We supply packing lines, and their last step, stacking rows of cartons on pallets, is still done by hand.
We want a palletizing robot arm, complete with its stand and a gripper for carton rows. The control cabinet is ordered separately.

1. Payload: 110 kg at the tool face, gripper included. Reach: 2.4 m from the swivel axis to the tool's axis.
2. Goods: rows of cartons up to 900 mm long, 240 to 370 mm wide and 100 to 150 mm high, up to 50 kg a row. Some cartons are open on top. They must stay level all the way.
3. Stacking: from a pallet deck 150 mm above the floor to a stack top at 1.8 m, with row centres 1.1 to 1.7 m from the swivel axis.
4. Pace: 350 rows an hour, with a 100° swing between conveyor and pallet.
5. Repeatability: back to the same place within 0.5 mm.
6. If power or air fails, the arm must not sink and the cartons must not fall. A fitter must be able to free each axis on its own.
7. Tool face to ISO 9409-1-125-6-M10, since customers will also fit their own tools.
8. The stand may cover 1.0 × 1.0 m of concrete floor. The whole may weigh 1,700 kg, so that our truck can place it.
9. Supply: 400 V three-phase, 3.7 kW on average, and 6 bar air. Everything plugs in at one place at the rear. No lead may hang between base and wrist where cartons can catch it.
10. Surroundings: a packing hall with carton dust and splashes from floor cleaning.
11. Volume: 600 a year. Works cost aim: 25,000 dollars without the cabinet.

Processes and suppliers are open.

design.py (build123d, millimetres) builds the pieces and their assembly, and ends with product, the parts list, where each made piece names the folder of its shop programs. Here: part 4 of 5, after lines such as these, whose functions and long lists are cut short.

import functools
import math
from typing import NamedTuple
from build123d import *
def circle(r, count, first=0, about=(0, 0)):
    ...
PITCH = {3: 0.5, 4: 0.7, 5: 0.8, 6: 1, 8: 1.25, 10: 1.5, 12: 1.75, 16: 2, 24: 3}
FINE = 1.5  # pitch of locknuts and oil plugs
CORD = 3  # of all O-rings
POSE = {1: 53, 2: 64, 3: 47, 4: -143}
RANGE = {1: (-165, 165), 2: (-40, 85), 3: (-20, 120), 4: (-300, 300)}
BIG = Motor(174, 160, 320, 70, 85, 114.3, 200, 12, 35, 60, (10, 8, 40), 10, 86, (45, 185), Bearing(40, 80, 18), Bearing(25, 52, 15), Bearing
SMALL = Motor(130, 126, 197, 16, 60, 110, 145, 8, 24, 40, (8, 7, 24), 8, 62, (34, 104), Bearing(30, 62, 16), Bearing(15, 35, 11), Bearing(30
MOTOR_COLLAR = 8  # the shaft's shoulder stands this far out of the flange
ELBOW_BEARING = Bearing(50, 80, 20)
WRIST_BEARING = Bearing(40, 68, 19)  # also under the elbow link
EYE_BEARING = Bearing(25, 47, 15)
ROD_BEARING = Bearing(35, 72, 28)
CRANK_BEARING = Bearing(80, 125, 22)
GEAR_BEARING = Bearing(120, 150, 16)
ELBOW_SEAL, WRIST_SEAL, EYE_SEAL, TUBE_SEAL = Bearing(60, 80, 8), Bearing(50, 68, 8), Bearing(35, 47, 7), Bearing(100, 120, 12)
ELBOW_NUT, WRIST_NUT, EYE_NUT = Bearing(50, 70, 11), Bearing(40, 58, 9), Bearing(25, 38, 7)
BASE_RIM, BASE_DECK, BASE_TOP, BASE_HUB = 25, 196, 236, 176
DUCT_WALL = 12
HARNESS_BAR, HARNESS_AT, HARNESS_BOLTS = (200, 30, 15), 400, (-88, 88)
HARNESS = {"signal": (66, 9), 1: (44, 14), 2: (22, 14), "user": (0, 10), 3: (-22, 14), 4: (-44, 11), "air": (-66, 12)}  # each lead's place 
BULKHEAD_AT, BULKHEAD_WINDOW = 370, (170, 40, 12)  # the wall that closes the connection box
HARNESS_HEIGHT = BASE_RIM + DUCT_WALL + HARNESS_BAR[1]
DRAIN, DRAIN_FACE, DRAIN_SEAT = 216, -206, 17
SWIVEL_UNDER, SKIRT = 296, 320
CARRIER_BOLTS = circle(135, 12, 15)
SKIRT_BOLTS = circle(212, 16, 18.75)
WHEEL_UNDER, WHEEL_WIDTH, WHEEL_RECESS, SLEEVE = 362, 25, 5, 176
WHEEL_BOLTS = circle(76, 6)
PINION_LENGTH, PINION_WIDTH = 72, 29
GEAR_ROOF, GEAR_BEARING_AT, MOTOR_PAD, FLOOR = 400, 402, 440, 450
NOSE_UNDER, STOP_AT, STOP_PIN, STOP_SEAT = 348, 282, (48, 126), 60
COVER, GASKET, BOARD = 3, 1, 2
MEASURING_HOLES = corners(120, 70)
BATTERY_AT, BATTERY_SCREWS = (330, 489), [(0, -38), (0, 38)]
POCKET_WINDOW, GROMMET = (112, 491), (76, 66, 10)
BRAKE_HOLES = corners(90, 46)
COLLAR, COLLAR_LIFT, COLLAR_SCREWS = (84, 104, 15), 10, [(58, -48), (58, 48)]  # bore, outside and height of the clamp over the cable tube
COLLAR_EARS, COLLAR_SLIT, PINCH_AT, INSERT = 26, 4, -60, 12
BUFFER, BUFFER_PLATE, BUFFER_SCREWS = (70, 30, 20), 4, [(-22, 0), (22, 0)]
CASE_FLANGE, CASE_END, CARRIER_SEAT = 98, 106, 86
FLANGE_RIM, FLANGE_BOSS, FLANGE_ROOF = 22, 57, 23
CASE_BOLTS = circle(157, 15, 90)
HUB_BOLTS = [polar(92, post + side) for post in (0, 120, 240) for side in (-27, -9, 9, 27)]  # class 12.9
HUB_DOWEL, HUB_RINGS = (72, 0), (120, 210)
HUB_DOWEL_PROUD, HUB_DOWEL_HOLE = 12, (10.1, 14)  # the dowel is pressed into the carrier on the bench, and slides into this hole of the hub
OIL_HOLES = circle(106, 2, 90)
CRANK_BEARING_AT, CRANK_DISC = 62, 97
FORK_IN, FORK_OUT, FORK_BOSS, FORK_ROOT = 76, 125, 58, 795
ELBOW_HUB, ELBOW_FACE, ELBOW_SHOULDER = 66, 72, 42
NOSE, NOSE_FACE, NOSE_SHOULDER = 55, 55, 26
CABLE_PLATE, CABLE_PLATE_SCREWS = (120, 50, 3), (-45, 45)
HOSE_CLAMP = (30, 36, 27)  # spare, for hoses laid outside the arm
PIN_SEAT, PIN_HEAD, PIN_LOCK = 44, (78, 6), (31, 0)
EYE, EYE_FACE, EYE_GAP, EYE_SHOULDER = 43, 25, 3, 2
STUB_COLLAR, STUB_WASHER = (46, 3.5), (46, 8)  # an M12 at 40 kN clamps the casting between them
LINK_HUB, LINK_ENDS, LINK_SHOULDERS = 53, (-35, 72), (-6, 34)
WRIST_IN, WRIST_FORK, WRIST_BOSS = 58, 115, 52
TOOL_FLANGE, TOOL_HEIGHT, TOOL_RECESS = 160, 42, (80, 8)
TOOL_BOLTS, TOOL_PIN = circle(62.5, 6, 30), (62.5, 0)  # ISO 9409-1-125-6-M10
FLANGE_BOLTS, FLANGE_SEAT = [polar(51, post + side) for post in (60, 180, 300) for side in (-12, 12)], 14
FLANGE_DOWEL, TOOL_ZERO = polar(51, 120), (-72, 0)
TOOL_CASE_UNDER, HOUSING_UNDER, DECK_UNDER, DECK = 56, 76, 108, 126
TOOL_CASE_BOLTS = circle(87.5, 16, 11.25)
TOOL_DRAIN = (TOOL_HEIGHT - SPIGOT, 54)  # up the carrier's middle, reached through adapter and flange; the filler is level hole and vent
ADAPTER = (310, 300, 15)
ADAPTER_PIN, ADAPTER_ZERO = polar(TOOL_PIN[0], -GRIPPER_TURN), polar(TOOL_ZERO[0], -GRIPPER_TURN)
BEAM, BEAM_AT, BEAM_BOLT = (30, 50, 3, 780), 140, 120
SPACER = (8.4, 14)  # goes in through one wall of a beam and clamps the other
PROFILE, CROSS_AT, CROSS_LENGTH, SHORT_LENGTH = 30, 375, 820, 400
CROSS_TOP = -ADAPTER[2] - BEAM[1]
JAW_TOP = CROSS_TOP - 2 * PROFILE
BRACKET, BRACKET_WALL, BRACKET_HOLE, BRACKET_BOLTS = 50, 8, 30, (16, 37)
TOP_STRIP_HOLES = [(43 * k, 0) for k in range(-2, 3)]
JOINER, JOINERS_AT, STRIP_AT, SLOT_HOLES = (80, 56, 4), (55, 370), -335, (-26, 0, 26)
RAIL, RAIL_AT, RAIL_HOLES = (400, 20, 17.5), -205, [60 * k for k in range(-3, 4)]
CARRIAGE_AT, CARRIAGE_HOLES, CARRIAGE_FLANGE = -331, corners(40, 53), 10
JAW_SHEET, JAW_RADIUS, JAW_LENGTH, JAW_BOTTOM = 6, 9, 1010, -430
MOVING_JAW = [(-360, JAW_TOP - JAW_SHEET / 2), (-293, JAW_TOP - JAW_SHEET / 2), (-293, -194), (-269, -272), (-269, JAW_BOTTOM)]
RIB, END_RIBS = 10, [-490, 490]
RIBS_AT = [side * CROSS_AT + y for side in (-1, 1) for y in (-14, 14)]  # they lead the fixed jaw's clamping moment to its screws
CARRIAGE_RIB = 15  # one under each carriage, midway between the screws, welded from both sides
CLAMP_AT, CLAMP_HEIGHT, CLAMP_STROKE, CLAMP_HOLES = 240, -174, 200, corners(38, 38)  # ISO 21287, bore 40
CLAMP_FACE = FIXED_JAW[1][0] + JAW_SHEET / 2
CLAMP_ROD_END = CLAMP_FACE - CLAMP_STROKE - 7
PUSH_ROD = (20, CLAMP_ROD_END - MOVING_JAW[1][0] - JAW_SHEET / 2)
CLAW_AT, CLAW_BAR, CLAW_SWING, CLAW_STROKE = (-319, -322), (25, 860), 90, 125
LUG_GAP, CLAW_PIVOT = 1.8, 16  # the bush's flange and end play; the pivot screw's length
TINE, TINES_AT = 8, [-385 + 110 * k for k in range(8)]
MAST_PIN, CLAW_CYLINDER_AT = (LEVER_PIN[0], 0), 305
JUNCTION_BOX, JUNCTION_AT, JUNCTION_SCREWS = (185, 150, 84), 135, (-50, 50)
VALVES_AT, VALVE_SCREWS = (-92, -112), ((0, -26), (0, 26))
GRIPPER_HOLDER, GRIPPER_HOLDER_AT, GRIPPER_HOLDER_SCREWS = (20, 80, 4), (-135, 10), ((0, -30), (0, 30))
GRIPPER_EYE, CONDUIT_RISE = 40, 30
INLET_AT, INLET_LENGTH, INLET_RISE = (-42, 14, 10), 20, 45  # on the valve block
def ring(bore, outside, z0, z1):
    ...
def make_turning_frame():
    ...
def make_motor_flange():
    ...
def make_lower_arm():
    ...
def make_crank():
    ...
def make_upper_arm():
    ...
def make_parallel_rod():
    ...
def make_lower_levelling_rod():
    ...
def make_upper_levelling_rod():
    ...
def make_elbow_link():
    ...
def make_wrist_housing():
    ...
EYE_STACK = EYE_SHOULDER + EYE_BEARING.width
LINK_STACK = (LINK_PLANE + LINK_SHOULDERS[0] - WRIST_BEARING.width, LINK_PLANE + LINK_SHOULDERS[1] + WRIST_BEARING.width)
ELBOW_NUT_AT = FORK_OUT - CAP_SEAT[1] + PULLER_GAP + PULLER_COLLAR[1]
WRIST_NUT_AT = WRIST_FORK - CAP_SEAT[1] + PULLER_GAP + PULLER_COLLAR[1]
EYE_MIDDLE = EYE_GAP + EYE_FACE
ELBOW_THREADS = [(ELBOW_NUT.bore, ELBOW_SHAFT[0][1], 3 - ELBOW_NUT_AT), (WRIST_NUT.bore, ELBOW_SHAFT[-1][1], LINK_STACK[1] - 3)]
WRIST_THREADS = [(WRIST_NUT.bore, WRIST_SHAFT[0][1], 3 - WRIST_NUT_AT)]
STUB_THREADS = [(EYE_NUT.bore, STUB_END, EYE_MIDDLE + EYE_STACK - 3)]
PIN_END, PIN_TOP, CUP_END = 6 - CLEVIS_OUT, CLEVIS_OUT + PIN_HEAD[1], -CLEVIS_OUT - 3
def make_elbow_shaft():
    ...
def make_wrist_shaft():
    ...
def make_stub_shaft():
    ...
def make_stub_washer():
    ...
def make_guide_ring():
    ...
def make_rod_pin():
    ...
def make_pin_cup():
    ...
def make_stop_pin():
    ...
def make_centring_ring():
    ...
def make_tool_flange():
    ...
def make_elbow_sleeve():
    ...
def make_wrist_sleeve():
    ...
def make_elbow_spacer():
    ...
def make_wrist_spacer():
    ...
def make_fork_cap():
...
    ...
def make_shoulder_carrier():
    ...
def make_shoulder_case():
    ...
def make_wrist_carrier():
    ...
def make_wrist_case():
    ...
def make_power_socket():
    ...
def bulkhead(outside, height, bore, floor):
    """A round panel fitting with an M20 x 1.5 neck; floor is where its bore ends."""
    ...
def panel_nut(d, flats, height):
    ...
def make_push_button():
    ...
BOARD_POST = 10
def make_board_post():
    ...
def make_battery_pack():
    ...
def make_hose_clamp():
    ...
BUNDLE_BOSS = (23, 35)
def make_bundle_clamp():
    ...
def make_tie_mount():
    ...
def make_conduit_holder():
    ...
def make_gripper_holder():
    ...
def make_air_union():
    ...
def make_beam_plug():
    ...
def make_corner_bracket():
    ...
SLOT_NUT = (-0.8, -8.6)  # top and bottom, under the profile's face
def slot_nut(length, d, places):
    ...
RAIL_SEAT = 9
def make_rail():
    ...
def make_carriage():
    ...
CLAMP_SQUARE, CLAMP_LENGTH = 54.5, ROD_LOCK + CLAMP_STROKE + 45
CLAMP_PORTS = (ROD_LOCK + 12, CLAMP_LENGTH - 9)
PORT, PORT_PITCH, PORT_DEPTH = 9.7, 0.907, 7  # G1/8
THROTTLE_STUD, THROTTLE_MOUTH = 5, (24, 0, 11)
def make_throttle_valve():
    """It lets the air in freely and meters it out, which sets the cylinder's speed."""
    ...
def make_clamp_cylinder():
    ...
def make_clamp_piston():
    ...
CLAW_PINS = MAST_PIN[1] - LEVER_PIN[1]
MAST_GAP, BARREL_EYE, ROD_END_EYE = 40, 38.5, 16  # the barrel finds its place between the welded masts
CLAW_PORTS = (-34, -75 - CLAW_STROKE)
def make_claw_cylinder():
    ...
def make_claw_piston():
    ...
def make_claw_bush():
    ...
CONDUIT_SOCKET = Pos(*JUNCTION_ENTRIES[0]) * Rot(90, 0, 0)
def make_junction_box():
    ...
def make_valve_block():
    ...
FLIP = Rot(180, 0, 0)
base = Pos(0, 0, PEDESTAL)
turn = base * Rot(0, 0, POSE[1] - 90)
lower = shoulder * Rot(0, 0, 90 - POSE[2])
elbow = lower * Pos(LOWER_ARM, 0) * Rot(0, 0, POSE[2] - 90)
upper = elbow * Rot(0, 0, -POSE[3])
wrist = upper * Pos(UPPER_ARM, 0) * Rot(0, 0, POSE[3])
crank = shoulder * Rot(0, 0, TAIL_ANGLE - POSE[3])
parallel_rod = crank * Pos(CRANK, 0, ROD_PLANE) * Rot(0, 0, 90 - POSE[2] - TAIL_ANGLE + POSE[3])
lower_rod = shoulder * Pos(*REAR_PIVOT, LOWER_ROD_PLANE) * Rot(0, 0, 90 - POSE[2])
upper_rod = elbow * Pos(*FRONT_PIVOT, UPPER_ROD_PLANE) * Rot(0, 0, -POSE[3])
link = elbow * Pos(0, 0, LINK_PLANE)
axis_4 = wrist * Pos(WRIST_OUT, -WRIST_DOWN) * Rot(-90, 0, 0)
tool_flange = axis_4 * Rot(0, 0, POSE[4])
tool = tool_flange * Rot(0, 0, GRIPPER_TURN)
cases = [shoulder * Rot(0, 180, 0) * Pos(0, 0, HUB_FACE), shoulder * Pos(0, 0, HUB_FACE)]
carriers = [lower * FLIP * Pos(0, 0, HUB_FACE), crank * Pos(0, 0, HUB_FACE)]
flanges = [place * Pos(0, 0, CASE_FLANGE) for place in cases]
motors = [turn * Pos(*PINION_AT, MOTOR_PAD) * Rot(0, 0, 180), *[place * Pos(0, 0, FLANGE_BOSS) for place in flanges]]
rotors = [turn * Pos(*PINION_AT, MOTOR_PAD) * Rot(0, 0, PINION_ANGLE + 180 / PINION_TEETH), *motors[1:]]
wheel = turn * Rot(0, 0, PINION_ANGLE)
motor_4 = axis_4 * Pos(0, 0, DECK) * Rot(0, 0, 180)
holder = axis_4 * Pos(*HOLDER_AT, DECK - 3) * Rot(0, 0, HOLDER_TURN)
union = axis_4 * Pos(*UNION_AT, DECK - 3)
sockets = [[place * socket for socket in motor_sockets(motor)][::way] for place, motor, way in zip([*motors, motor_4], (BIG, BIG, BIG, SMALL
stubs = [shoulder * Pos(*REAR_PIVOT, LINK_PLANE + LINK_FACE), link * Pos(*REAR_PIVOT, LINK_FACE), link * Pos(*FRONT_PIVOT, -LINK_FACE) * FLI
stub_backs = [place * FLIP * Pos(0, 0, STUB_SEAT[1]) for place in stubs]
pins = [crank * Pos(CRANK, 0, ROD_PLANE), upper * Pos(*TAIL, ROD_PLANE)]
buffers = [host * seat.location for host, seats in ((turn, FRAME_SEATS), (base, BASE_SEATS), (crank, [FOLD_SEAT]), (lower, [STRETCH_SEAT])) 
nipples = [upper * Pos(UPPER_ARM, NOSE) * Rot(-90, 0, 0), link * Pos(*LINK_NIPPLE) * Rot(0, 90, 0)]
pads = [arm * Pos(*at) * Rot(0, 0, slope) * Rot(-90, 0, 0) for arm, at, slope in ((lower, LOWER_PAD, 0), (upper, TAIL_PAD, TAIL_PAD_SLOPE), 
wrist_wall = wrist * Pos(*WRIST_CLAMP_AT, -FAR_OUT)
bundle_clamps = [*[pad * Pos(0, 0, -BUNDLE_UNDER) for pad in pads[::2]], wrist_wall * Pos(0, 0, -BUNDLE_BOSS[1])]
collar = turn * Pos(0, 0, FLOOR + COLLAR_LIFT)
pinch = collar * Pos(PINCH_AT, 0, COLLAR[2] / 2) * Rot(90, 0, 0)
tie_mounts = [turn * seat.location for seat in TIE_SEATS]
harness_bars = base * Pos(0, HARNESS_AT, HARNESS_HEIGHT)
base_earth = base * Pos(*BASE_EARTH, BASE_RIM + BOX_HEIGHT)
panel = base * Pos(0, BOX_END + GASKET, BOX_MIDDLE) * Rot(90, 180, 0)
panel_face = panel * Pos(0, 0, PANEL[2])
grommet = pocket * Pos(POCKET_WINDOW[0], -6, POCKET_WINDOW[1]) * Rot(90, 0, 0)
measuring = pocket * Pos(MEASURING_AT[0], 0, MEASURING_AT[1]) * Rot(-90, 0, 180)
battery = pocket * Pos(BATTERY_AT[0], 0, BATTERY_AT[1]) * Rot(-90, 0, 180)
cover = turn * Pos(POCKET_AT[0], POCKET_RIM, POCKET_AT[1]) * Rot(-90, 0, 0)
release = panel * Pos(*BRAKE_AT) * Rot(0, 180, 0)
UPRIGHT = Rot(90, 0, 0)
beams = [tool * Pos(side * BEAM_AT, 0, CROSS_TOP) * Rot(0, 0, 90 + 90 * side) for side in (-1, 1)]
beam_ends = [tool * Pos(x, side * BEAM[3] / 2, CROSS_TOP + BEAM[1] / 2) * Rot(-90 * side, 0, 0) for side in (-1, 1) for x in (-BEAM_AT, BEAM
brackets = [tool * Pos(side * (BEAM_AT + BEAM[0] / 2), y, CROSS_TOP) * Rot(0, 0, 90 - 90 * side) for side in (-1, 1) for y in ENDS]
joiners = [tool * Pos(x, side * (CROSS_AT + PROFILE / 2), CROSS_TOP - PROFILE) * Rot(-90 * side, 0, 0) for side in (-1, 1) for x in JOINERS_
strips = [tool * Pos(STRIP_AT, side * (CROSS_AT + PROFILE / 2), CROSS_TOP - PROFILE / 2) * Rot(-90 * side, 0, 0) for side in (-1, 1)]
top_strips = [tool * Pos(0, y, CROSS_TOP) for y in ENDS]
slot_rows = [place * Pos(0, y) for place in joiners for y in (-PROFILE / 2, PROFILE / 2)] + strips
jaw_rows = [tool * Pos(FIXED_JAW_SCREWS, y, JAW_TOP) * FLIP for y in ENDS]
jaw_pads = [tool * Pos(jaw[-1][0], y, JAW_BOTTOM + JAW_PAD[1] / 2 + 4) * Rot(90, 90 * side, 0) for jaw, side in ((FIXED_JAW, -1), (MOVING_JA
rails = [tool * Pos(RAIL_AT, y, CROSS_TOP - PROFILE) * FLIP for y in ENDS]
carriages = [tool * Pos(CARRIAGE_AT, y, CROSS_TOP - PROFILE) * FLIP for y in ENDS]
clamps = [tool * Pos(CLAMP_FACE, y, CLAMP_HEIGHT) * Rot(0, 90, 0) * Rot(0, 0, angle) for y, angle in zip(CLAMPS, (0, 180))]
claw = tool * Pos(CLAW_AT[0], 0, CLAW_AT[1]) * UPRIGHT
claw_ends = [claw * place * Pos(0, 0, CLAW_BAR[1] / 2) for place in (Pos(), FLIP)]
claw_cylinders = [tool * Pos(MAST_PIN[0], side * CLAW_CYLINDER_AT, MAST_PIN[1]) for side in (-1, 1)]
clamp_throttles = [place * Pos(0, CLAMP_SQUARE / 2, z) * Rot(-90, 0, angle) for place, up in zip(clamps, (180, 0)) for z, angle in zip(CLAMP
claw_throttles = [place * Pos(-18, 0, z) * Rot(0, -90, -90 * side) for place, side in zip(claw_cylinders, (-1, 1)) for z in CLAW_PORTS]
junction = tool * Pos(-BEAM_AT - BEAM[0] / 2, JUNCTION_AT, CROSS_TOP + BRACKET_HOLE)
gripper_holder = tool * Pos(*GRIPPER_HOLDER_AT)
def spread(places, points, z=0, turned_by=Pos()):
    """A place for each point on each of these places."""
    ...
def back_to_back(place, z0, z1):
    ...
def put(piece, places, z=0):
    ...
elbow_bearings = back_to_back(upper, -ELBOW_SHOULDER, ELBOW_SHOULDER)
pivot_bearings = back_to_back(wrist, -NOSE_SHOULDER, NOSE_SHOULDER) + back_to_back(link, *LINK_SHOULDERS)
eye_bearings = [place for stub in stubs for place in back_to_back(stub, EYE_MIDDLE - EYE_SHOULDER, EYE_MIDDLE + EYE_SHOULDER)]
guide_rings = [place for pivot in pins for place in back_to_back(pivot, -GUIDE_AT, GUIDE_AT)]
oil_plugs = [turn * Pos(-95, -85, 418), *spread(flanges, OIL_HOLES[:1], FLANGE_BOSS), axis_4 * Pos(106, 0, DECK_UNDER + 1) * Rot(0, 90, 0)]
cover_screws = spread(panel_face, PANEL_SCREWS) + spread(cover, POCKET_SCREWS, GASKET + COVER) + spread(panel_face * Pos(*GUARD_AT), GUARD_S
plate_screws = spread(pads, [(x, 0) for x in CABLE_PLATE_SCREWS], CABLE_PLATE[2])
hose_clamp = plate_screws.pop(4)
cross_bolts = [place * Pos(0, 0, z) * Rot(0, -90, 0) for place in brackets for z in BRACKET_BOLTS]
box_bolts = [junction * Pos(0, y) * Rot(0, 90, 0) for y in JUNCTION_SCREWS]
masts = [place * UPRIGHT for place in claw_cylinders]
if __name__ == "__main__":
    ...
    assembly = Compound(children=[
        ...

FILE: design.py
        panel * make_connector_plate(),  # Connector plate
        panel * Pos(0, 0, -GASKET) * make_connector_gasket(),  # Connector gasket
        base * Pos(0, BULKHEAD_AT + GROMMET[2] / 2, HARNESS_HEIGHT) * UPRIGHT * make_box_grommet(),  # Box grommet
        panel_face * Pos(*GUARD_AT) * make_button_guard(),  # Button guard
        panel_face * Pos(*POWER_SOCKET) * make_power_socket(),  # Power socket
        *put(cap_screw(4, 10), spread(panel_face * Pos(*POWER_SOCKET), POWER_SCREWS, 4) + spread(battery, BATTERY_SCREWS, 3)),  # Small screw
        *put(bulkhead(23, 22, 18, 8), spread(panel_face, ROUND_SOCKETS)),  # Signal socket
        panel_face * Pos(*AIR_INLET) * bulkhead(22, 20, 12.2, -14),  # Air inlet
        *put(panel_nut(20, 24, 4), spread(panel, [*ROUND_SOCKETS, AIR_INLET], 0, FLIP)),  # Panel nut
        *put(make_push_button(), spread(panel_face, BUTTONS)),  # Brake release button
        *put(panel_nut(12, 14, 3), spread(panel, BUTTONS, 0, FLIP)),  # Button nut
        *put(cap_screw(6, 20), [panel_face * Pos(*EARTH), base_earth * Pos(0, 0, -2)]),  # Earth screw
        *put(nut(6), [panel * Pos(*EARTH) * FLIP, base_earth * Pos(0, 0, -DUCT_WALL) * FLIP]),  # Earth nut
        *put(make_harness_bar(), [harness_bars * Rot(angle, 0, 0) for angle in (90, -90)], -HARNESS_BAR[2] / 2),  # Harness bar
        *put(cap_screw(6, 80), spread(harness_bars, [(x, 0) for x in HARNESS_BOLTS], -HARNESS_BAR[1] - DUCT_WALL, FLIP)),  # Harness bolt
        *put(nut(6), spread(harness_bars, [(x, 0) for x in HARNESS_BOLTS], HARNESS_BAR[1])),  # Harness nut
        *put(make_board_post(), spread(release, BRAKE_HOLES) + spread(measuring, MEASURING_HOLES)),  # Board post
        release * Pos(0, 0, BOARD_POST) * make_brake_release_board(),  # Brake release board
        measuring * Pos(0, 0, BOARD_POST) * make_measuring_board(),  # Measuring board
        *put(cap_screw(3, 6), spread(release, BRAKE_HOLES) + spread(measuring, MEASURING_HOLES), BOARD_POST + BOARD),  # Board screw
        battery * make_battery_pack(),  # Backup battery
        grommet * make_pocket_grommet(),  # Pocket grommet
        cover * make_cover_gasket(),  # Cover gasket
        cover * Pos(0, 0, GASKET) * make_board_cover(),  # Board cover
        *put(cap_screw(6, 16), cover_screws),  # Cover screw
        base * make_swivel_carrier(),  # Swivel reducer carrier
        turn * make_swivel_case(),  # Swivel reducer case
        *put(main_bearing(SWIVEL_RACE), [turn * Pos(0, 0, z) for z in SWIVEL_ROWS]),  # Swivel main bearing
        wheel * make_swivel_sleeve(),  # Swivel reducer input
        base * Pos(0, 0, BASE_TOP + 0.4 * CORD) * o_ring(210),  # Carrier O-ring
        turn * Pos(0, 0, SKIRT - 0.4 * CORD) * o_ring(SWIVEL_RING),  # Skirt O-ring
        *put(cap_screw(16, 90), spread(base, CARRIER_BOLTS, BASE_HUB, FLIP)),  # Base screw
        *put(cap_screw(12, 45), spread(turn, SKIRT_BOLTS, SWIVEL_UNDER, FLIP)),  # Skirt screw
        wheel * Pos(0, 0, WHEEL_UNDER) * make_centre_gear(),  # Centre gear
        *put(cap_screw(8, 35), spread(wheel, WHEEL_BOLTS, WHEEL_UNDER + WHEEL_WIDTH)),  # Centre gear screw, thread lock
        turn * Pos(0, 0, GEAR_BEARING_AT) * ball_race(GEAR_BEARING, True),  # Gear bearing inner ring
        turn * Pos(0, 0, GEAR_BEARING_AT) * ball_race(GEAR_BEARING, False),  # Gear bearing outer ring
        turn * make_turning_frame(),  # Turning frame
        turn * Pos(0, 0, FLOOR - TUBE_SEAL.width - 1) * lip_seal(TUBE_SEAL),  # Tube seal
        *put(ring(*SPACER, 0, COLLAR_LIFT), spread(turn, COLLAR_SCREWS, FLOOR)),  # Collar spacer
        collar * make_harness_collar(),  # Harness collar
        *put(cap_screw(8, 40), spread(collar, COLLAR_SCREWS, COLLAR[2])),  # Collar screw, thread lock
        collar * make_collar_insert(),  # Collar insert
        pinch * Pos(0, 0, COLLAR_EARS / 2) * cap_screw(6, 35),  # Pinch screw, thread lock
        pinch * FLIP * Pos(0, 0, COLLAR_EARS / 2) * nut(6),  # Pinch nut
        *put(make_tie_mount(), tie_mounts),  # Tie mount
        *put(cap_screw(6, 14), tie_mounts, 4),  # Tie mount screw, thread lock
        turn * Pos(STOP_AT, 0, NOSE_UNDER) * make_stop_pin(),  # Stop pin
        turn * Pos(STOP_AT, 0, FLOOR - 14) * cap_screw(12, 50),  # Stop pin screw
        *put(make_buffer(), buffers),  # Buffer
        *put(cap_screw(6, 14), spread(buffers, BUFFER_SCREWS, BUFFER_PLATE)),  # Buffer screw, thread lock
        *put(make_oil_plug(), oil_plugs),  # Oil plug
        *put(make_drain_coupling(), [base * Pos(0, DRAIN_FACE, DRAIN) * UPRIGHT, *spread(flanges, OIL_HOLES[1:], FLANGE_BOSS)]),  # Drain plug
        *put(motor_housing(BIG), motors),  # Motor housing
        *put(motor_stator(BIG), motors),  # Motor stator
        *put(motor_rotor(BIG), rotors),  # Motor rotor
        *put(ring(BIG.front.bore + 0.06, BIG.front.outside, 0, BIG.front.width), motors, 4),  # Motor front bearing
        *put(ring(BIG.rear.bore + 0.06, BIG.rear.outside, 0, BIG.rear.width), motors, motor_stations(BIG)[0]),  # Motor rear bearing
        *put(lip_seal(BIG.seal), motors, -4),  # Motor shaft seal
        *put(motor_brake(BIG), motors),  # Motor brake
        *put(motor_resolver(BIG), motors),  # Motor resolver
        *put(motor_cover(BIG), motors),  # Motor cover
        *put(motor_key(BIG), rotors),  # Motor key
        *put(round_plug(MOTOR_PLUG, 14), [power for power, _ in sockets]),  # Motor plug
        *put(round_plug(MOTOR_PLUG, 8), [signal for _, signal in sockets]),  # Resolver plug
        *put(o_ring(round(BIG.pilot) + 6), motors, 0.4 * CORD),  # Motor O-ring
        *put(cap_screw(12, 90), spread(motors, circle(BIG.circle / 2, 4, 45), BIG.bell)),  # Motor screw
        rotors[0] * Pos(0, 0, -MOTOR_COLLAR - PINION_LENGTH) * make_pinion(),  # Pinion
        rotors[0] * Pos(0, 0, -BIG.shaft_length - 1) * FLIP * ring(10.5, 45, 0, 5),  # Pinion end washer
        *put(cap_screw(10, 30), [place * Pos(0, 0, -BIG.shaft_length - z) * FLIP for place, z in zip(rotors, (6, 10, 10))]),  # Shaft end screw, thread lock
        *put(make_shoulder_case(), cases),  # Shoulder reducer case
        *put(make_shoulder_carrier(), carriers),  # Shoulder reducer carrier
        *put(main_bearing(ARM_RACE), [place * Pos(0, 0, z) for place in cases for z in ARM_ROWS]),  # Shoulder main bearing
        *put(input_gear(BIG, 52, 34, 120), rotors[1:]),  # Shoulder input gear
        *put(o_ring(HUB_RINGS[0]), carriers, 0.4 * CORD),  # Spigot O-ring
        *put(o_ring(HUB_RINGS[1]), carriers, 0.4 * CORD),  # Hub O-ring
        *put(dowel(10, 28), spread(carriers, [HUB_DOWEL], -HUB_DOWEL_PROUD)),  # Hub dowel
        *put(cap_screw(16, 110), spread(carriers, HUB_BOLTS, CARRIER_SEAT)),  # Hub screw, thread sealant
        *put(o_ring(ARM_RING), flanges, -0.4 * CORD),  # Flange O-ring
        *put(make_motor_flange(), flanges),  # Motor flange
        *put(cap_screw(12, 70), spread(flanges, CASE_BOLTS, FLANGE_RIM)),  # Case screw
        lower * make_lower_arm(),  # Lower arm
        crank * make_crank(),  # Crank
        crank * Pos(0, 0, CRANK_BEARING_AT) * ball_race(CRANK_BEARING, True),  # Crank bearing inner ring
        lower * Pos(0, 0, CRANK_BEARING_AT) * ball_race(CRANK_BEARING, False),  # Crank bearing outer ring
        upper * make_upper_arm(),  # Upper arm
        *put(taper_race(ELBOW_BEARING, True), elbow_bearings),  # Elbow bearing cone
        *put(taper_race(ELBOW_BEARING, False), elbow_bearings),  # Elbow bearing cup
        *put(lip_seal(ELBOW_SEAL), elbow_bearings, ELBOW_BEARING.width),  # Elbow seal
        elbow * make_elbow_shaft(),  # Elbow shaft
        elbow * Pos(0, 0, -ELBOW_SHOULDER) * make_elbow_spacer(),  # Elbow spacer
        elbow * Pos(0, 0, -ELBOW_NUT_AT) * make_elbow_sleeve(),  # Elbow sleeve
        elbow * FLIP * Pos(0, 0, ELBOW_NUT_AT) * locknut(ELBOW_NUT),  # Elbow locknut
        *put(make_fork_cap(), [elbow * FLIP * Pos(0, 0, FORK_OUT), *back_to_back(wrist, -WRIST_FORK, WRIST_FORK), link * Pos(0, 0, LINK_ENDS[1])]),  # Fork cap
        parallel_rod * make_parallel_rod(),  # Parallel rod
        *put(ball_race(ROD_BEARING, True), pins, -ROD_BEARING.width / 2),  # Rod bearing inner ring
        *put(ball_race(ROD_BEARING, False), pins, -ROD_BEARING.width / 2),  # Rod bearing outer ring
        *put(make_circlip(), pins, ROD_BEARING.width / 2),  # Circlip
        *put(make_guide_ring(), guide_rings),  # Guide ring
        *put(make_rod_pin(), pins),  # Rod pin
        *put(make_pin_cup(), pins),  # Pin cup
        *put(cap_screw(12, 30), [place * FLIP for place in pins], -CUP_END),  # Cup screw, thread lock
        *put(cap_screw(6, 16), spread(pins, [PIN_LOCK], PIN_TOP)),  # Lock screw, thread lock
        link * make_elbow_link(),  # Elbow link
        *put(taper_race(WRIST_BEARING, True), pivot_bearings),  # Pivot bearing cone
        *put(taper_race(WRIST_BEARING, False), pivot_bearings),  # Pivot bearing cup
        *put(lip_seal(WRIST_SEAL), pivot_bearings[:3], WRIST_BEARING.width),  # Pivot seal
        *put(locknut(WRIST_NUT), [wrist * FLIP * Pos(0, 0, WRIST_NUT_AT), elbow * Pos(0, 0, LINK_STACK[1])]),  # Pivot locknut
        lower_rod * make_lower_levelling_rod(),  # Lower levelling rod
        upper_rod * make_upper_levelling_rod(),  # Upper levelling rod
        *put(make_stub_shaft(), stubs),  # Stub shaft
        *put(make_stub_washer(), stub_backs),  # Stub washer
        *put(countersunk_screw(12, 25), stub_backs, STUB_WASHER[1] - 0.06),  # Stub screw, thread lock
        *put(taper_race(EYE_BEARING, True), eye_bearings),  # Eye bearing cone
        *put(taper_race(EYE_BEARING, False), eye_bearings),  # Eye bearing cup
        *put(lip_seal(EYE_SEAL), eye_bearings[::2], EYE_BEARING.width),  # Eye seal
        *put(locknut(EYE_NUT), stubs, EYE_MIDDLE + EYE_STACK),  # Eye locknut
        *put(make_eye_cap(), stubs, EYE_MIDDLE + EYE_FACE),  # Eye cap
        *put(make_grease_nipple(), nipples),  # Grease nipple
        *put(make_cable_plate(), pads),  # Cable plate
        *put(cap_screw(6, 12), plate_screws),  # Cable plate screw, thread lock
        *put(hexagon_bolt(8, 40), pads[::2], CABLE_PLATE[2]),  # Bundle bolt, thread lock
        *put(make_bundle_clamp(), bundle_clamps),  # Bundle clamp
        hose_clamp * make_hose_clamp(),  # Hose clamp
        hose_clamp * Pos(0, 0, HOSE_CLAMP[2]) * cap_screw(6, 40),  # Hose clamp screw
        wrist * make_wrist_housing(),  # Wrist housing
        wrist_wall * FLIP * Pos(0, 0, 10) * set_screw(8, 20),  # Bundle stud, thread lock
        wrist * make_wrist_shaft(),  # Wrist shaft
        wrist * Pos(0, 0, -NOSE_SHOULDER) * make_wrist_spacer(),  # Wrist spacer
        wrist * Pos(0, 0, -WRIST_NUT_AT) * make_wrist_sleeve(),  # Wrist sleeve
        axis_4 * make_wrist_case(),  # Wrist reducer case
        tool_flange * make_wrist_carrier(),  # Wrist reducer carrier
        tool_flange * Pos(0, 0, TOOL_DRAIN[0]) * FLIP * make_oil_plug(),  # Wrist drain plug
        *put(main_bearing(TOOL_RACE), [axis_4 * Pos(0, 0, z) for z in TOOL_ROWS]),  # Wrist main bearing
        motor_4 * input_gear(SMALL, 38, 24, 68),  # Wrist input gear
        axis_4 * Pos(0, 0, TOOL_RING_AT) * o_ring(TOOL_RING),  # Wrist O-ring
        *put(cap_screw(8, 35), spread(axis_4, TOOL_CASE_BOLTS, TOOL_CASE_UNDER, FLIP)),  # Wrist case screw
        motor_4 * motor_housing(SMALL),  # Wrist motor housing
        motor_4 * motor_stator(SMALL),  # Wrist motor stator
        motor_4 * motor_rotor(SMALL),  # Wrist motor rotor
        motor_4 * Pos(0, 0, 4) * ring(SMALL.front.bore + 0.06, SMALL.front.outside, 0, SMALL.front.width),  # Wrist motor front bearing
        motor_4 * Pos(0, 0, motor_stations(SMALL)[0]) * ring(SMALL.rear.bore + 0.06, SMALL.rear.outside, 0, SMALL.rear.width),  # Wrist motor rear bearing
        motor_4 * Pos(0, 0, -4) * lip_seal(SMALL.seal),  # Wrist motor shaft seal
        motor_4 * motor_brake(SMALL),  # Wrist motor brake
        motor_4 * motor_resolver(SMALL),  # Wrist motor resolver
        motor_4 * motor_cover(SMALL),  # Wrist motor cover
        motor_4 * motor_key(SMALL),  # Wrist motor key
        motor_4 * Pos(0, 0, 0.4 * CORD) * o_ring(SMALL.pilot + 6),  # Wrist motor O-ring

        *put(cap_screw(8, 30), spread(motor_4, circle(SMALL.circle / 2, 4, 45), SMALL.bell)),  # Wrist motor screw, thread sealant
        motor_4 * Pos(0, 0, -SMALL.shaft_length - 10) * FLIP * cap_screw(8, 30),  # Wrist gear screw, thread lock
        holder * make_conduit_holder(),  # Conduit holder
        union * make_air_union(),  # Air union
        *put(cap_screw(6, 14), [holder * Pos(0, 0, 5), union * Pos(0, 0, 4), *spread(gripper_holder, GRIPPER_HOLDER_SCREWS, GRIPPER_HOLDER[2])]),  # Holder screw
        tool_flange * make_tool_flange(),  # Tool flange
        tool_flange * Pos(*FLANGE_DOWEL, TOOL_HEIGHT - 16) * dowel(8, 24),  # Flange dowel
        *put(cap_screw(10, 45), spread(tool_flange, FLANGE_BOLTS, FLANGE_SEAT, FLIP)),  # Tool flange screw
        tool * Pos(*ADAPTER_PIN, -12) * dowel(10, 30),  # Tool dowel
        tool * Pos(0, 0, -ADAPTER[2]) * make_adapter_plate(),  # Adapter plate
        tool * make_centring_ring(),  # Centring ring
        *put(cap_screw(10, 30), spread(tool, TOOL_BOLTS, -ADAPTER[2], FLIP)),  # Adapter screw
        *put(make_beam(), beams),  # Beam
        *put(ring(*SPACER, 0, BEAM[1]), spread(tool, BEAM_BOLTS, CROSS_TOP - BEAM[2])),  # Long spacer
        *put(ring(*SPACER, 0, BEAM[0]), cross_bolts + box_bolts, BEAM[2]),  # Short spacer
        *put(make_beam_plug(), beam_ends),  # Beam plug
        *put(ring(8.4, 24, 0, 2), spread(tool, BEAM_BOLTS)),  # Beam washer
        *put(cap_screw(8, 80), spread(tool, BEAM_BOLTS, 2)),  # Beam bolt
        *put(make_corner_bracket(), brackets),  # Corner bracket
        *put(cap_screw(8, 50), [place * FLIP for place in cross_bolts], BRACKET_WALL),  # Bracket bolt
        *put(nut(8), spread(tool, BEAM_BOLTS, CROSS_TOP - BEAM[2], FLIP) + spread(cross_bolts, [(0, 0)], BEAM[0] + BEAM[2])),  # Beam nut
        *put(cap_screw(8, 16), spread(brackets, [(BRACKET_HOLE, 0)], BRACKET_WALL)),  # Bracket screw
        *put(slot_nut(20, 8, [0]), spread(brackets, [(BRACKET_HOLE, 0)]) + spread(top_strips, TOP_STRIP_HOLES)),  # Slot nut
        *put(make_top_strip(), top_strips),  # Top strip
        *put(cap_screw(8, 12), spread(top_strips, TOP_STRIP_HOLES, JOINER[2])),  # Top strip screw, thread lock
        *put(make_cross_profile(), spread(tool, [(0, y) for y in ENDS], CROSS_TOP - PROFILE / 2)),  # Cross profile
        *put(make_short_profile(), spread(tool, [((CROSS_LENGTH - SHORT_LENGTH) / 2, y) for y in ENDS], JAW_TOP + PROFILE / 2)),  # Short profile
        *put(make_joining_plate(), joiners),  # Joining plate
        *put(make_end_strip(), strips),  # End strip
        *put(slot_nut(72, 6, SLOT_HOLES), slot_rows + jaw_rows),  # Slot bar
        *put(cap_screw(6, 12), spread(slot_rows, [(x, 0) for x in SLOT_HOLES], JOINER[2])),  # Joining screw, thread lock
        *put(make_rail(), rails),  # Rail
        *put(slot_nut(380, 5, RAIL_HOLES), rails),  # Rail slot bar
        *put(cap_screw(5, 16), spread(rails, [(x, 0) for x in RAIL_HOLES], RAIL_SEAT)),  # Rail screw
        *put(cap_screw(6, 16), spread(carriages, CARRIAGE_HOLES, PROFILE + JAW_SHEET)),  # Carriage screw, thread lock
        *put(make_carriage(), carriages),  # Carriage
        tool * make_fixed_jaw(),  # Fixed jaw
        *put(cap_screw(6, 14), spread(jaw_rows, [(x, 0) for x in SLOT_HOLES], JAW_SHEET)),  # Jaw screw
        tool * make_moving_jaw(),  # Moving jaw
        *put(make_jaw_pad(), jaw_pads, JAW_SHEET / 2),  # Jaw pad
        *put(make_jaw_rib(), [tool * Pos(0, y) * UPRIGHT for y in END_RIBS], -RIB / 2),  # Jaw rib
        *put(make_carriage_rib(), [tool * Pos(0, y) * UPRIGHT for y in ENDS], -CARRIAGE_RIB / 2),  # Carriage rib
        *put(make_fixed_jaw_rib(), [tool * Pos(0, y) * UPRIGHT for y in RIBS_AT], -RIB / 2),  # Fixed jaw rib
        *put(make_clamp_cylinder(), clamps),  # Clamp cylinder
        *put(make_clamp_piston(), clamps),  # Clamp piston
        *put(cap_screw(6, 16), spread(clamps, CLAMP_HOLES, -JAW_SHEET, FLIP)),  # Cylinder screw, thread lock
        *put(make_push_rod(), clamps, CLAMP_ROD_END - PUSH_ROD[1] - CLAMP_FACE),  # Push rod
        *put(cap_screw(10, 25), [place * FLIP for place in clamps], CLAMP_FACE - MOVING_JAW[1][0] + JAW_SHEET / 2),  # Push rod screw, thread lock
        *put(make_claw_lug(), claw_ends, LUG_GAP),  # Claw lug
        *put(make_claw_bush(), claw_ends, LUG_GAP),  # Claw bush
        *put(shoulder_screw(16, CLAW_PIVOT, 12, 18), claw_ends, CLAW_PIVOT),  # Claw pivot screw, thread lock
        claw * make_claw_bar(),  # Claw bar
        *put(make_claw_tine(), [claw * Pos(0, 0, z) * Rot(0, 0, -CLAW_SWING) for z in TINES_AT], -TINE / 2),  # Claw tine
        *put(make_claw_lever(), [claw * Pos(0, 0, side * CLAW_CYLINDER_AT) * Rot(0, 0, 180 - CLAW_SWING / 2) for side in (1, -1)], -ROD_END_EYE / 2 - RIB),  # Claw lever
        *put(make_cylinder_mast(), [place * Pos(0, 0, z) for place in masts for z in (-MAST_GAP / 2 - RIB, MAST_GAP / 2)]),  # Cylinder mast
        *put(make_claw_cylinder(), claw_cylinders),  # Claw cylinder
        *put(make_claw_piston(), claw_cylinders),  # Claw piston
        *put(make_throttle_valve(), clamp_throttles + claw_throttles),  # Throttle valve
        *put(shoulder_screw(10, MAST_GAP + 2 * RIB, 8, 13), masts, MAST_GAP / 2 + RIB),  # Mast pivot screw, thread lock
        *put(ring(8.4, 16, 0, 1.6), [place * FLIP for place in masts], MAST_GAP / 2 + RIB),  # Mast washer
        *put(nut(8), [place * FLIP for place in masts], MAST_GAP / 2 + RIB + 1.6),  # Mast nut
        *put(shoulder_screw(10, ROD_END_EYE, 8, 13), [place * Pos(0, 0, -CLAW_PINS) * UPRIGHT for place in claw_cylinders], ROD_END_EYE / 2),  # Lever pivot screw, thread lock
        junction * make_junction_box(),  # Junction box
        junction * CONDUIT_SOCKET * round_plug(CONDUIT_PLUG, HARNESS["user"][1]),  # Conduit plug
        gripper_holder * make_gripper_holder(),  # Gripper holder
        *put(cap_screw(8, 45), box_bolts, BEAM[0] + BEAM[2]),  # Junction screw
        tool * Pos(*VALVES_AT) * make_valve_block(),  # Valve block
        *put(cap_screw(6, 35), spread(tool * Pos(*VALVES_AT), VALVE_SCREWS, 20)),  # Valve screw
    ])

    def n(piece, first=1, last=None):
        """The names of these copies."""
        return [f"{piece}-{k}" for k in range(first, (last or first) + 1)]

    def each(k, *pieces):
        return [f"{piece}-{k}" for piece in pieces]

    def point(place, *at):
        return [round(v, 3) for v in (place * Pos(*at)).position]

    def way(place, *along):
        return [round(v, 6) for v in ((place * Pos(*(along or (0, 0, 1)))).position - place.position).normalized()]

    def made(material, finish, *names):
        return {name: {"folder": name.lower().replace(" ", "_"), "material": material, "finish": finish} for name in names}

    def unit(name, finish="steel", **parts):
        """The parts of one bought unit, with their grams."""
        return {part.replace("_", " "): {"bought": name, "finish": finish, "grams": grams} for part, grams in parts.items()}

    def thread(d, start, end, male=False, pitch=None):
        return {"male": male, "d": d, "pitch": pitch or PITCH[d], "from": list(start), "to": list(end)}

    def along_z(d, z0, z1, points=((0, 0),), **how):
        return [thread(d, (x, y, z0), (x, y, z1), **how) for x, y in points]

    def in_socket(size, place):
        return thread(size[0], point(place), point(place, 0, 0, -PLUG_DEPTH), pitch=1)

    def hinge(name, on, moves, place, span=None, along=(0, 0, 1), **more):
        return {"name": name, "type": "hinge", "on": on, "moves": moves, "at": point(place), "axis": way(place, *along), **({"range": list(span)} if span else {}), **more}

    def span(axis):
        return [limit - POSE[axis] for limit in RANGE[axis]]

    def pin(a, b, place):
        return {"between": [a, b], "at": point(place), "axis": way(place)}

    def step(copies, place=Pos(), travel=60, along=(0, 0, 1)):
        return {"put": [copies] if isinstance(copies, str) else copies, "from": way(place, *along), "travel": travel}

    def moves(place, *legs):
        return [[round(v, 3) for v in (place * Pos(*leg)).position - place.position] for leg in legs]

    def group(name, first, *steps):
        return {"group": name, "steps": [{"put": [first] if isinstance(first, str) else first}, *steps]}

    def cable(d, finish, *runs):
        """Runs of (body, place, points); a point's fourth item is the cable's direction there."""
        spots = [(body, place, p) for body, place, points in runs for p in points]
        at = [Vector(point(place, *p[:3])) for _, place, p in spots]
        legs = [(b - a).normalized() for a, b in zip(at, at[1:])]
        ways = [way(place, *p[3]) if len(p) > 3 else [round(v, 4) for v in (a + b).normalized()] for (_, place, p), a, b in zip(spots, [legs[0], *legs], [*legs, legs[-1]])]
        return {"d": d, "finish": finish, "through": [[body, list(p), w] for (body, _, _), p, w in zip(spots, at, ways)]}

    WHITE, GREEN, BLACK = "#e8e7da paint", "#8fa5a1 paint", "blackened steel"
    BACK, X, Y, Z = (0, 0, -1), (1, 0, 0), (0, 1, 0), (0, 0, 1)
    NO_X, NO_Y = (-1, 0, 0), (0, -1, 0)
    MOTOR_PARTS = ("housing", "stator", "front bearing", "rear bearing", "shaft seal", "brake", "resolver", "cover")
    SCREWS = {"Small screw": "M4x10", "Earth screw": "M6x20", "Board screw": "M3x6", "Cover screw": "M6x16", "Base screw": "M16x90", "Skirt screw": "M12x45", "Centre gear screw, thread lock": "M8x35",
              "Stop pin screw": "M12x50", "Buffer screw, thread lock": "M6x14", "Motor screw": "M12x90", "Shaft end screw, thread lock": "M10x30", "Hub screw, thread sealant": "M16x110", "Case screw": "M12x70", "Cup screw, thread lock": "M12x30",
              "Lock screw, thread lock": "M6x16", "Cable plate screw, thread lock": "M6x12", "Wrist case screw": "M8x35", "Wrist motor screw, thread sealant": "M8x30", "Tool flange screw": "M10x45", "Adapter screw": "M10x30",
              "Beam bolt": "M8x80", "Bracket bolt": "M8x50", "Bracket screw": "M8x16", "Joining screw, thread lock": "M6x12", "Rail screw": "M5x16", "Jaw screw": "M6x14", "Cylinder screw, thread lock": "M6x16",
              "Push rod screw, thread lock": "M10x25", "Junction screw": "M8x45", "Valve screw": "M6x35", "Hose clamp screw": "M6x40", "Holder screw": "M6x14",
              "Harness bolt": "M6x80", "Wrist gear screw, thread lock": "M8x30", "Carriage screw, thread lock": "M6x16", "Collar screw, thread lock": "M8x40", "Pinch screw, thread lock": "M6x35",
              "Tie mount screw, thread lock": "M6x14", "Top strip screw, thread lock": "M8x12"}
    pieces = {
        **made("mild steel S235", GREEN, "Floor plate", "Column", "Column head", "Top plate", "Top gusset", "Foot gusset"),
        **made("ductile iron", WHITE, "Base", "Turning frame", "Motor flange", "Lower arm", "Crank", "Upper arm", "Parallel rod", "Elbow link", "Lower levelling rod", "Upper levelling rod", "Wrist housing"),
        **made("alloy steel 42CrMo4", "steel", "Wrist shaft", "Elbow sleeve", "Wrist sleeve", "Elbow spacer", "Wrist spacer", "Pin cup", "Centre gear"),
        **made("alloy steel 42CrMo4", WHITE, "Elbow shaft", "Stub shaft", "Stub washer", "Rod pin", "Stop pin"),
        **made("case-hardening steel 16MnCr5", "steel", "Pinion"),
        **made("phosphor bronze", "bronze", "Guide ring"),
        **made("steel C45", BLACK, "Tool flange", "Cable tube", "Centring ring"),
        **made("aluminium 6061-T6", WHITE, "Fork cap", "Eye cap"),
        **made("steel DC01", WHITE, "Board cover"),
        **made("mild steel S235", WHITE, "Connector plate"),
        **made("steel DC01", "zinc steel", "Cable plate"),
        **made("mild steel S235", "zinc steel", "Joining plate", "End strip", "Top strip", "Claw bar", "Claw tine", "Claw lever"),
        **made("mild steel S235", "#34383a paint", "Beam"),
        **made("aluminium 6061-T6", "aluminium", "Adapter plate", "Push rod", "Harness bar", "Harness collar", "Button guard"),
        **made("aluminium 6063-T6", "aluminium", "Cross profile", "Short profile"),
        **made("aluminium 5052-H32", "aluminium", "Fixed jaw", "Moving jaw", "Jaw rib", "Carriage rib", "Fixed jaw rib", "Claw lug", "Cylinder mast"),
        **made("rubber NBR", "black rubber", "Jaw pad", "Cover gasket", "Pocket grommet", "Connector gasket", "Box grommet", "Collar insert"),
        **made("FR4", "green", "Measuring board", "Brake release board"),
        **{name: {"bought": f"ISO4762 {size}"} for name, size in SCREWS.items()},
        **unit("AC servomotor 5.5 kW 400 V, 26 N m, 3500 rpm, with FKM shaft seal for oil baths, 40 N m 24 V brake, resolver, thermistor and two keyed M23 sockets", WHITE, Motor_housing=5200, Motor_stator=11000, Motor_rotor=6500,
               Motor_front_bearing=370, Motor_rear_bearing=130, Motor_shaft_seal=15, Motor_brake=2600, Motor_resolver=200, Motor_cover=800),
        **unit("AC servomotor 1.5 kW 400 V, 7 N m, 4000 rpm, with FKM shaft seal for oil baths, 9 N m 24 V brake, resolver, thermistor and two keyed M23 sockets", WHITE, Wrist_motor_housing=1600, Wrist_motor_stator=3200, Wrist_motor_rotor=1900,
               Wrist_motor_front_bearing=200, Wrist_motor_rear_bearing=45, Wrist_motor_shaft_seal=10, Wrist_motor_brake=900, Wrist_motor_resolver=200, Wrist_motor_cover=350),
        **unit("hollow cycloidal reducer, size 320C, ratio 35.6, with angular-contact main bearings and output seal", WHITE,
               Swivel_reducer_carrier=45000, Swivel_reducer_case=27000, Swivel_main_bearing=1500, Swivel_reducer_input=5000),
        **unit("two-stage cycloidal reducer, size 380, ratio 171, with angular-contact main bearings and output seal", WHITE,
               Shoulder_reducer_carrier=26000, Shoulder_reducer_case=16000, Shoulder_main_bearing=1100, Shoulder_input_gear=800),
        **unit("two-stage cycloidal reducer, size 40E, ratio 57, with angular-contact main bearings, output seal and M16 x 1.5 drain port", WHITE,
               Wrist_reducer_carrier=4600, Wrist_reducer_case=4200, Wrist_main_bearing=150, Wrist_input_gear=250),
        **unit("ball bearing 61824/C3", Gear_bearing_inner_ring=380, Gear_bearing_outer_ring=270),
        **unit("ball bearing 6016-2RS/C4", Crank_bearing_inner_ring=500, Crank_bearing_outer_ring=370),
        **unit("sealed spherical roller bearing BS2-2207-2RS", Rod_bearing_inner_ring=300, Rod_bearing_outer_ring=220),
        **unit("taper roller bearing 32010", Elbow_bearing_cone=250, Elbow_bearing_cup=130),
        **unit("taper roller bearing 32008", Pivot_bearing_cone=180, Pivot_bearing_cup=100),
        **unit("taper roller bearing 32005", Eye_bearing_cone=70, Eye_bearing_cup=40),
        **unit("profile rail guide size 20, 400 long, with long flanged carriage HGW20HC", Rail=880, Carriage=520),
        **unit("pneumatic cylinder ISO 21287, bore 40, stroke 200, 6 bar, with air cushions of 1.7 J at both ends, end switches and a 1000 N rod lock that springs shut without air", "aluminium", Clamp_cylinder=1400, Clamp_piston=315),
        **unit(f"round pneumatic cylinder, bore 32, stroke {CLAW_STROKE}, 6 bar, with air cushions at both ends, eyes and end switches", "#34383a paint", Claw_cylinder=410, Claw_piston=270),
        "Foot dowel": {"bought": "ISO2338 16x50"}, "Tool dowel": {"bought": "ISO2338 10x30"}, "Hub dowel": {"bought": "ISO2338 10x28"}, "Flange dowel": {"bought": "ISO2338 8x24"},
        "Foot bolt": {"bought": "ISO4017 M24x110", "finish": BLACK}, "Foot washer": {"bought": "ISO7089 M24", "finish": BLACK}, "Foot nut": {"bought": "ISO4032 M24", "finish": BLACK},
        "Earth nut": {"bought": "ISO4032 M6"}, "Harness nut": {"bought": "ISO4032 M6"}, "Beam nut": {"bought": "ISO4032 M8"}, "Mast nut": {"bought": "ISO4032 M8"}, "Mast washer": {"bought": "ISO7089 M8"},
        "Bundle bolt, thread lock": {"bought": "ISO4017 M8x40"}, "Bundle stud, thread lock": {"bought": "ISO4026 M8x20"}, "Pinch nut": {"bought": "ISO4032 M6"},
        "Stub screw, thread lock": {"bought": "ISO10642 M12x25", "finish": WHITE},
        "Tie mount": {"bought": "screw-on cable tie mount M6 with a tie 9 wide", "material": "PA6", "finish": "white plastic"},
        "Throttle valve": {"bought": "one-way flow control valve, meter-out, G1/8 swivel elbow for 8 mm tube, with locknut", "finish": "black plastic", "grams": 22,
                           "threads": along_z(PORT, 0, -THROTTLE_STUD, male=True, pitch=PORT_PITCH)},
        "Bundle clamp": {"bought": "rubber-lined pipe clamp 22 to 26 with M8 boss", "finish": "zinc steel", "grams": 55, "threads": along_z(8, *BUNDLE_BOSS[::-1])},
        "Beam washer": {"bought": "large washer DIN 9021 8.4 x 24 x 2", "material": "steel", "finish": "zinc steel"},
        **{name: {"bought": f"keyed M{size[0]} plug with coupling nut and {what}", "finish": finish, "grams": grams, "threads": along_z(size[0], 0, -PLUG_DEPTH, male=True, pitch=1)} for name, size, what, finish, grams in (
            ("Motor plug", MOTOR_PLUG, "cord grip 10 to 14.5, 630 V, 3 poles of 30 A, 2 of 10 A and earth", "chrome", 50), ("Resolver plug", MOTOR_PLUG, "cord grip 6 to 9, 12 poles", "chrome", 50),
            ("Conduit plug", CONDUIT_PLUG, "cord grip 8 to 12, 17 poles", "black plastic", 60))},
        "Grease nipple": {"bought": "grease nipple DIN 71412 A M6", "material": "steel", "finish": "zinc steel", "threads": along_z(6, 0, -5, male=True)},
        "Air union": {"bought": "push-in bulkhead union for 12 mm tube, on an angle bracket", "finish": "zinc steel", "grams": 130},
        "Brake release button": {"bought": "panel push button 12 mm, momentary, 24 V 3 A, IP67", "finish": "black plastic", "grams": 8, "threads": along_z(12, 0, -12, male=True, pitch=0.75)},
        "Button nut": {"bought": "panel nut M12 x 0.75", "material": "brass", "finish": "chrome", "threads": along_z(12, 0, 3, pitch=0.75)},
        **{f"{name} O-ring": {"bought": f"ORING {bore}x{CORD}", "material": "rubber NBR"} for name, bore in
           (("Carrier", 210), ("Spigot", HUB_RINGS[0]), ("Hub", HUB_RINGS[1]), ("Skirt", SWIVEL_RING), ("Flange", ARM_RING), ("Wrist", TOOL_RING), ("Motor", round(BIG.pilot) + 6), ("Wrist motor", SMALL.pilot + 6))},
        **{f"{name} seal": {"bought": "radial shaft seal DIN 3760 {} x {} x {}".format(*size), "material": "rubber NBR", "finish": "black rubber"} for name, size in
           (("Tube", TUBE_SEAL), ("Elbow", ELBOW_SEAL), ("Pivot", WRIST_SEAL), ("Eye", EYE_SEAL))},
        **{f"{name} locknut": {"bought": f"self-locking slotted locknut KM{size.bore // 5}", "material": "steel", "threads": along_z(size.bore, 0, size.width, pitch=FINE)} for name, size in
           (("Elbow", ELBOW_NUT), ("Pivot", WRIST_NUT), ("Eye", EYE_NUT))},
        **{f"{name} pivot screw, thread lock": {"bought": f"shoulder screw ISO 7379 {d} x {length}", "material": "steel", "finish": BLACK, "threads": along_z(m, -length, -length - run, male=True)}
           for name, d, length, m, run in (("Claw", 16, CLAW_PIVOT, 12, 18), ("Mast", 10, MAST_GAP + 2 * RIB, 8, 13), ("Lever", 10, ROD_END_EYE, 8, 13))},
        **{name: {"bought": f"slot 8 {what} M{d}", "material": "steel", "finish": "zinc steel", "threads": along_z(d, *SLOT_NUT, [(x, 0) for x in at])}
           for name, what, d, at in (("Slot nut", "T-nut", 8, [0]), ("Slot bar", "T-bar, 3 x", 6, SLOT_HOLES), ("Rail slot bar", "T-bar, 7 x", 5, RAIL_HOLES))},
        "Motor key": {"bought": "parallel key DIN 6885 A 10 x 8 x 40", "material": "steel"},
        "Wrist motor key": {"bought": "parallel key DIN 6885 A 8 x 7 x 24", "material": "steel"},
        "Pinion end washer": {"bought": "shaft end washer 10.5 x 45 x 5", "material": "steel"},
        "Circlip": {"bought": "circlip DIN 472 72 x 2.5", "material": "spring steel", "finish": BLACK, "flexible": True},
        "Buffer": {"bought": "polyurethane stop pad 70 x 30 x 20, 92 Shore A, on a steel plate", "finish": "#d9d2b8 plastic", "grams": 100},
        **{name: {"bought": "screw plug DIN 908 M16 x 1.5 with bonded seal", "material": "steel", "finish": finish, "threads": along_z(16, 0, -12, male=True, pitch=FINE)}
           for name, finish in (("Oil plug", WHITE), ("Wrist drain plug", "zinc steel"))},
        "Drain plug": {"bought": "oil drain plug M16 x 1.5 with quick coupling and dust cap", "finish": "black plastic", "grams": 120, "threads": along_z(16, 0, -12, male=True, pitch=FINE)},
        "Power socket": {"bought": "keyed modular connector size 16B, 500 V, 12 poles of 40 A, 6 of 16 A and earth", "finish": "grey paint", "grams": 260},
        "Signal socket": {"bought": "keyed M23 panel connector, 17 poles", "finish": "chrome", "grams": 60, "threads": along_z(20, 0, -14, male=True, pitch=FINE)},
        "Air inlet": {"bought": "push-in bulkhead fitting for 12 mm tube", "finish": "chrome", "grams": 50, "threads": along_z(20, 0, -14, male=True, pitch=FINE)},
        "Panel nut": {"bought": "panel nut M20 x 1.5", "finish": "chrome", "grams": 6, "threads": along_z(20, 0, 4, pitch=FINE)},
        "Board post": {"bought": "hexagon standoff M3 x 10, male and female", "material": "brass", "threads": along_z(3, 0, -6, male=True) + along_z(3, BOARD_POST, BOARD_POST - 7)},
        "Backup battery": {"bought": "lithium primary backup battery 3.6 V with protection, in a flanged holder", "finish": "blue plastic", "grams": 130},
        "Claw bush": {"bought": "flanged polymer plain bearing 16 x 18 x 12", "material": "acetal (POM)", "finish": "dark grey plastic"},
        "Hose clamp": {"bought": "twin hose clamp DIN 3015-3, 2 x 10, with cover plate", "finish": "light grey plastic", "grams": 35},
        "Conduit holder": {"bought": "aluminium holder for size 28 corrugated tube", "finish": "black paint", "grams": 55},
        "Gripper holder": {"bought": f"aluminium holder for size 28 corrugated tube, angled {CONDUIT_RISE} degrees, on a two-hole foot", "finish": "black paint", "grams": 60},
        **{f"{name} spacer": {"bought": f"spacer sleeve 8.4 x 14 x {side}", "material": "steel", "finish": "zinc steel"} for name, side in (("Short", BEAM[0]), ("Long", BEAM[1]), ("Collar", COLLAR_LIFT))},
        "Beam plug": {"bought": "ribbed plug for 50 x 30 x 3 tube", "material": "HDPE", "finish": "black plastic"},
        "Corner bracket": {"bought": "die-cast corner bracket 50 x 50 x 28", "finish": "aluminium", "grams": 65},
        "Junction box": {"bought": "junction box 185 x 150 x 84 with 24 V terminals and a keyed M32 socket", "finish": "#8b8f7c paint", "grams": 900,
                         "threads": [*[thread(8, (0, y, 0), (-14, y, 0)) for y in JUNCTION_SCREWS], in_socket(CONDUIT_PLUG, CONDUIT_SOCKET)]},
        "Valve block": {"bought": f"manifold with two bistable 5/2 solenoid valves, 24 V 2 W, and an inlet check valve with a fixed {INLET_RISE} degree push-in fitting for 12 mm tube, and ahead of that valve an outlet for the rod locks' 4 mm tube", "finish": "black plastic", "grams": 450},  # keeps the grip if power or air fails
    }
    for name in ("Case screw", "Skirt screw", "Motor screw", "Wrist case screw", "Wrist motor screw, thread sealant", "Lock screw, thread lock"):
        pieces[name]["finish"] = WHITE
    for name, finish in (("stator", "copper"), ("rotor", "steel"), ("front bearing", "steel"), ("rear bearing", "steel"), ("shaft seal", "black rubber"), ("brake", BLACK), ("resolver", "black plastic")):
        pieces[f"Motor {name}"]["finish"] = pieces[f"Wrist motor {name}"]["finish"] = finish
    for name in ("Swivel main bearing", "Swivel reducer input", "Shoulder reducer carrier", "Shoulder main bearing", "Shoulder input gear", "Wrist reducer carrier", "Wrist main bearing", "Wrist input gear"):
        pieces[name]["finish"] = "steel"
    for name, threads in {
        "Motor rotor": along_z(BIG.end_thread, -BIG.shaft_length, 26 - BIG.shaft_length),
        "Wrist motor rotor": along_z(SMALL.end_thread, -SMALL.shaft_length, 26 - SMALL.shaft_length),
        **{name: [in_socket(MOTOR_PLUG, place) for place in motor_sockets(motor)] for name, motor in (("Motor cover", BIG), ("Wrist motor cover", SMALL))},
        "Swivel reducer carrier": along_z(16, BASE_TOP, BASE_TOP + 36, CARRIER_BOLTS),
        "Swivel reducer input": along_z(8, WHEEL_UNDER + WHEEL_RECESS, WHEEL_UNDER + WHEEL_RECESS - 20, WHEEL_BOLTS),
        "Wrist reducer carrier": along_z(10, TOOL_HEIGHT, TOOL_HEIGHT + 21, FLANGE_BOLTS) + along_z(16, *TOOL_DRAIN, pitch=FINE),
        "Carriage": along_z(6, PROFILE, PROFILE - CARRIAGE_FLANGE, CARRIAGE_HOLES),
        "Clamp cylinder": along_z(6, 0, 16, CLAMP_HOLES) + [thread(PORT, (0, CLAMP_SQUARE / 2, z), (0, CLAMP_SQUARE / 2 - PORT_DEPTH, z), pitch=PORT_PITCH) for z in CLAMP_PORTS],
        "Claw cylinder": [thread(PORT, (-18, 0, z), (PORT_DEPTH - 18, 0, z), pitch=PORT_PITCH) for z in CLAW_PORTS],
        "Clamp piston": along_z(10, CLAMP_ROD_END - CLAMP_FACE, CLAMP_ROD_END - CLAMP_FACE - PUSH_STUD, male=True, pitch=STUD_PITCH),
        **{name: [thread(d, (0, 0, z1), (0, 0, z0), True, FINE) for d, z0, z1 in cut] for name, cut in (("Elbow shaft", ELBOW_THREADS), ("Wrist shaft", WRIST_THREADS), ("Stub shaft", STUB_THREADS))},
    }.items():
        pieces[name]["threads"] = threads

    def motor_case(k):
        return each(k, *[f"Motor {part}" for part in MOTOR_PARTS])

    def on_stub(k):
        return each(k, "Stub shaft", "Stub washer", "Stub screw, thread lock", "Eye locknut") + n("Eye bearing cone", 2 * k - 1, 2 * k)

    def in_eye(k):
        return each(k, "Eye seal", "Eye cap") + n("Eye bearing cup", 2 * k - 1, 2 * k)

    def on_pin(k):
        return each(k, "Rod pin", "Pin cup", "Cup screw, thread lock", "Lock screw, thread lock", "Rod bearing inner ring")

    def on_hub(k):
        return each(k, "Shoulder reducer carrier", "Spigot O-ring", "Hub O-ring", "Hub dowel") + n("Hub screw, thread sealant", 12 * k - 11, 12 * k)

    def stop_pads(first, last):
        return n("Buffer", first, last) + n("Buffer screw, thread lock", 2 * first - 1, 2 * last)

    wrist_motor = each(1, *[f"Wrist motor {part}" for part in MOTOR_PARTS])
    bodies = {
        "base": ["Floor plate-1"],
        "frame": [*each(1, "Turning frame", "Swivel reducer case", "Skirt O-ring", "Gear bearing outer ring", "Tube seal", "Stop pin", "Stop pin screw", "Measuring board", "Backup battery",
                        "Cover gasket", "Board cover", "Pocket grommet"), *n("Swivel main bearing", 1, 2), *n("Skirt screw", 1, 16), *stop_pads(1, 4), *n("Oil plug", 1, 3),
                  *n("Drain plug", 2, 3), *motor_case(1), *motor_case(2), *motor_case(3), *n("Motor O-ring", 1, 3), *n("Motor screw", 1, 12), *n("Shoulder reducer case", 1, 2),
                  *n("Shoulder main bearing", 1, 4), *n("Flange O-ring", 1, 2), *n("Motor flange", 1, 2), *n("Case screw", 1, 30), *n("Board post", 5, 8), *n("Board screw", 5, 8),
                  *n("Small screw", 5, 6), *n("Cover screw", 7, 12), *n("Motor plug", 1, 3), *n("Resolver plug", 1, 3), *on_stub(1),
                  *each(1, "Harness collar", "Collar insert", "Pinch screw, thread lock", "Pinch nut"), *n("Collar spacer", 1, 2), *n("Collar screw, thread lock", 1, 2),
                  *n("Tie mount", 1, 3), *n("Tie mount screw, thread lock", 1, 3)],
        "centre gear": [*each(1, "Centre gear", "Swivel reducer input", "Gear bearing inner ring"), *n("Centre gear screw, thread lock", 1, 6)],
        "rotor 1": each(1, "Motor rotor", "Motor key", "Pinion", "Pinion end washer", "Shaft end screw, thread lock"),
        "rotor 2": [*each(2, "Motor rotor", "Motor key", "Shaft end screw, thread lock"), "Shoulder input gear-1"],
        "rotor 3": [*each(3, "Motor rotor", "Motor key", "Shaft end screw, thread lock"), "Shoulder input gear-2"],
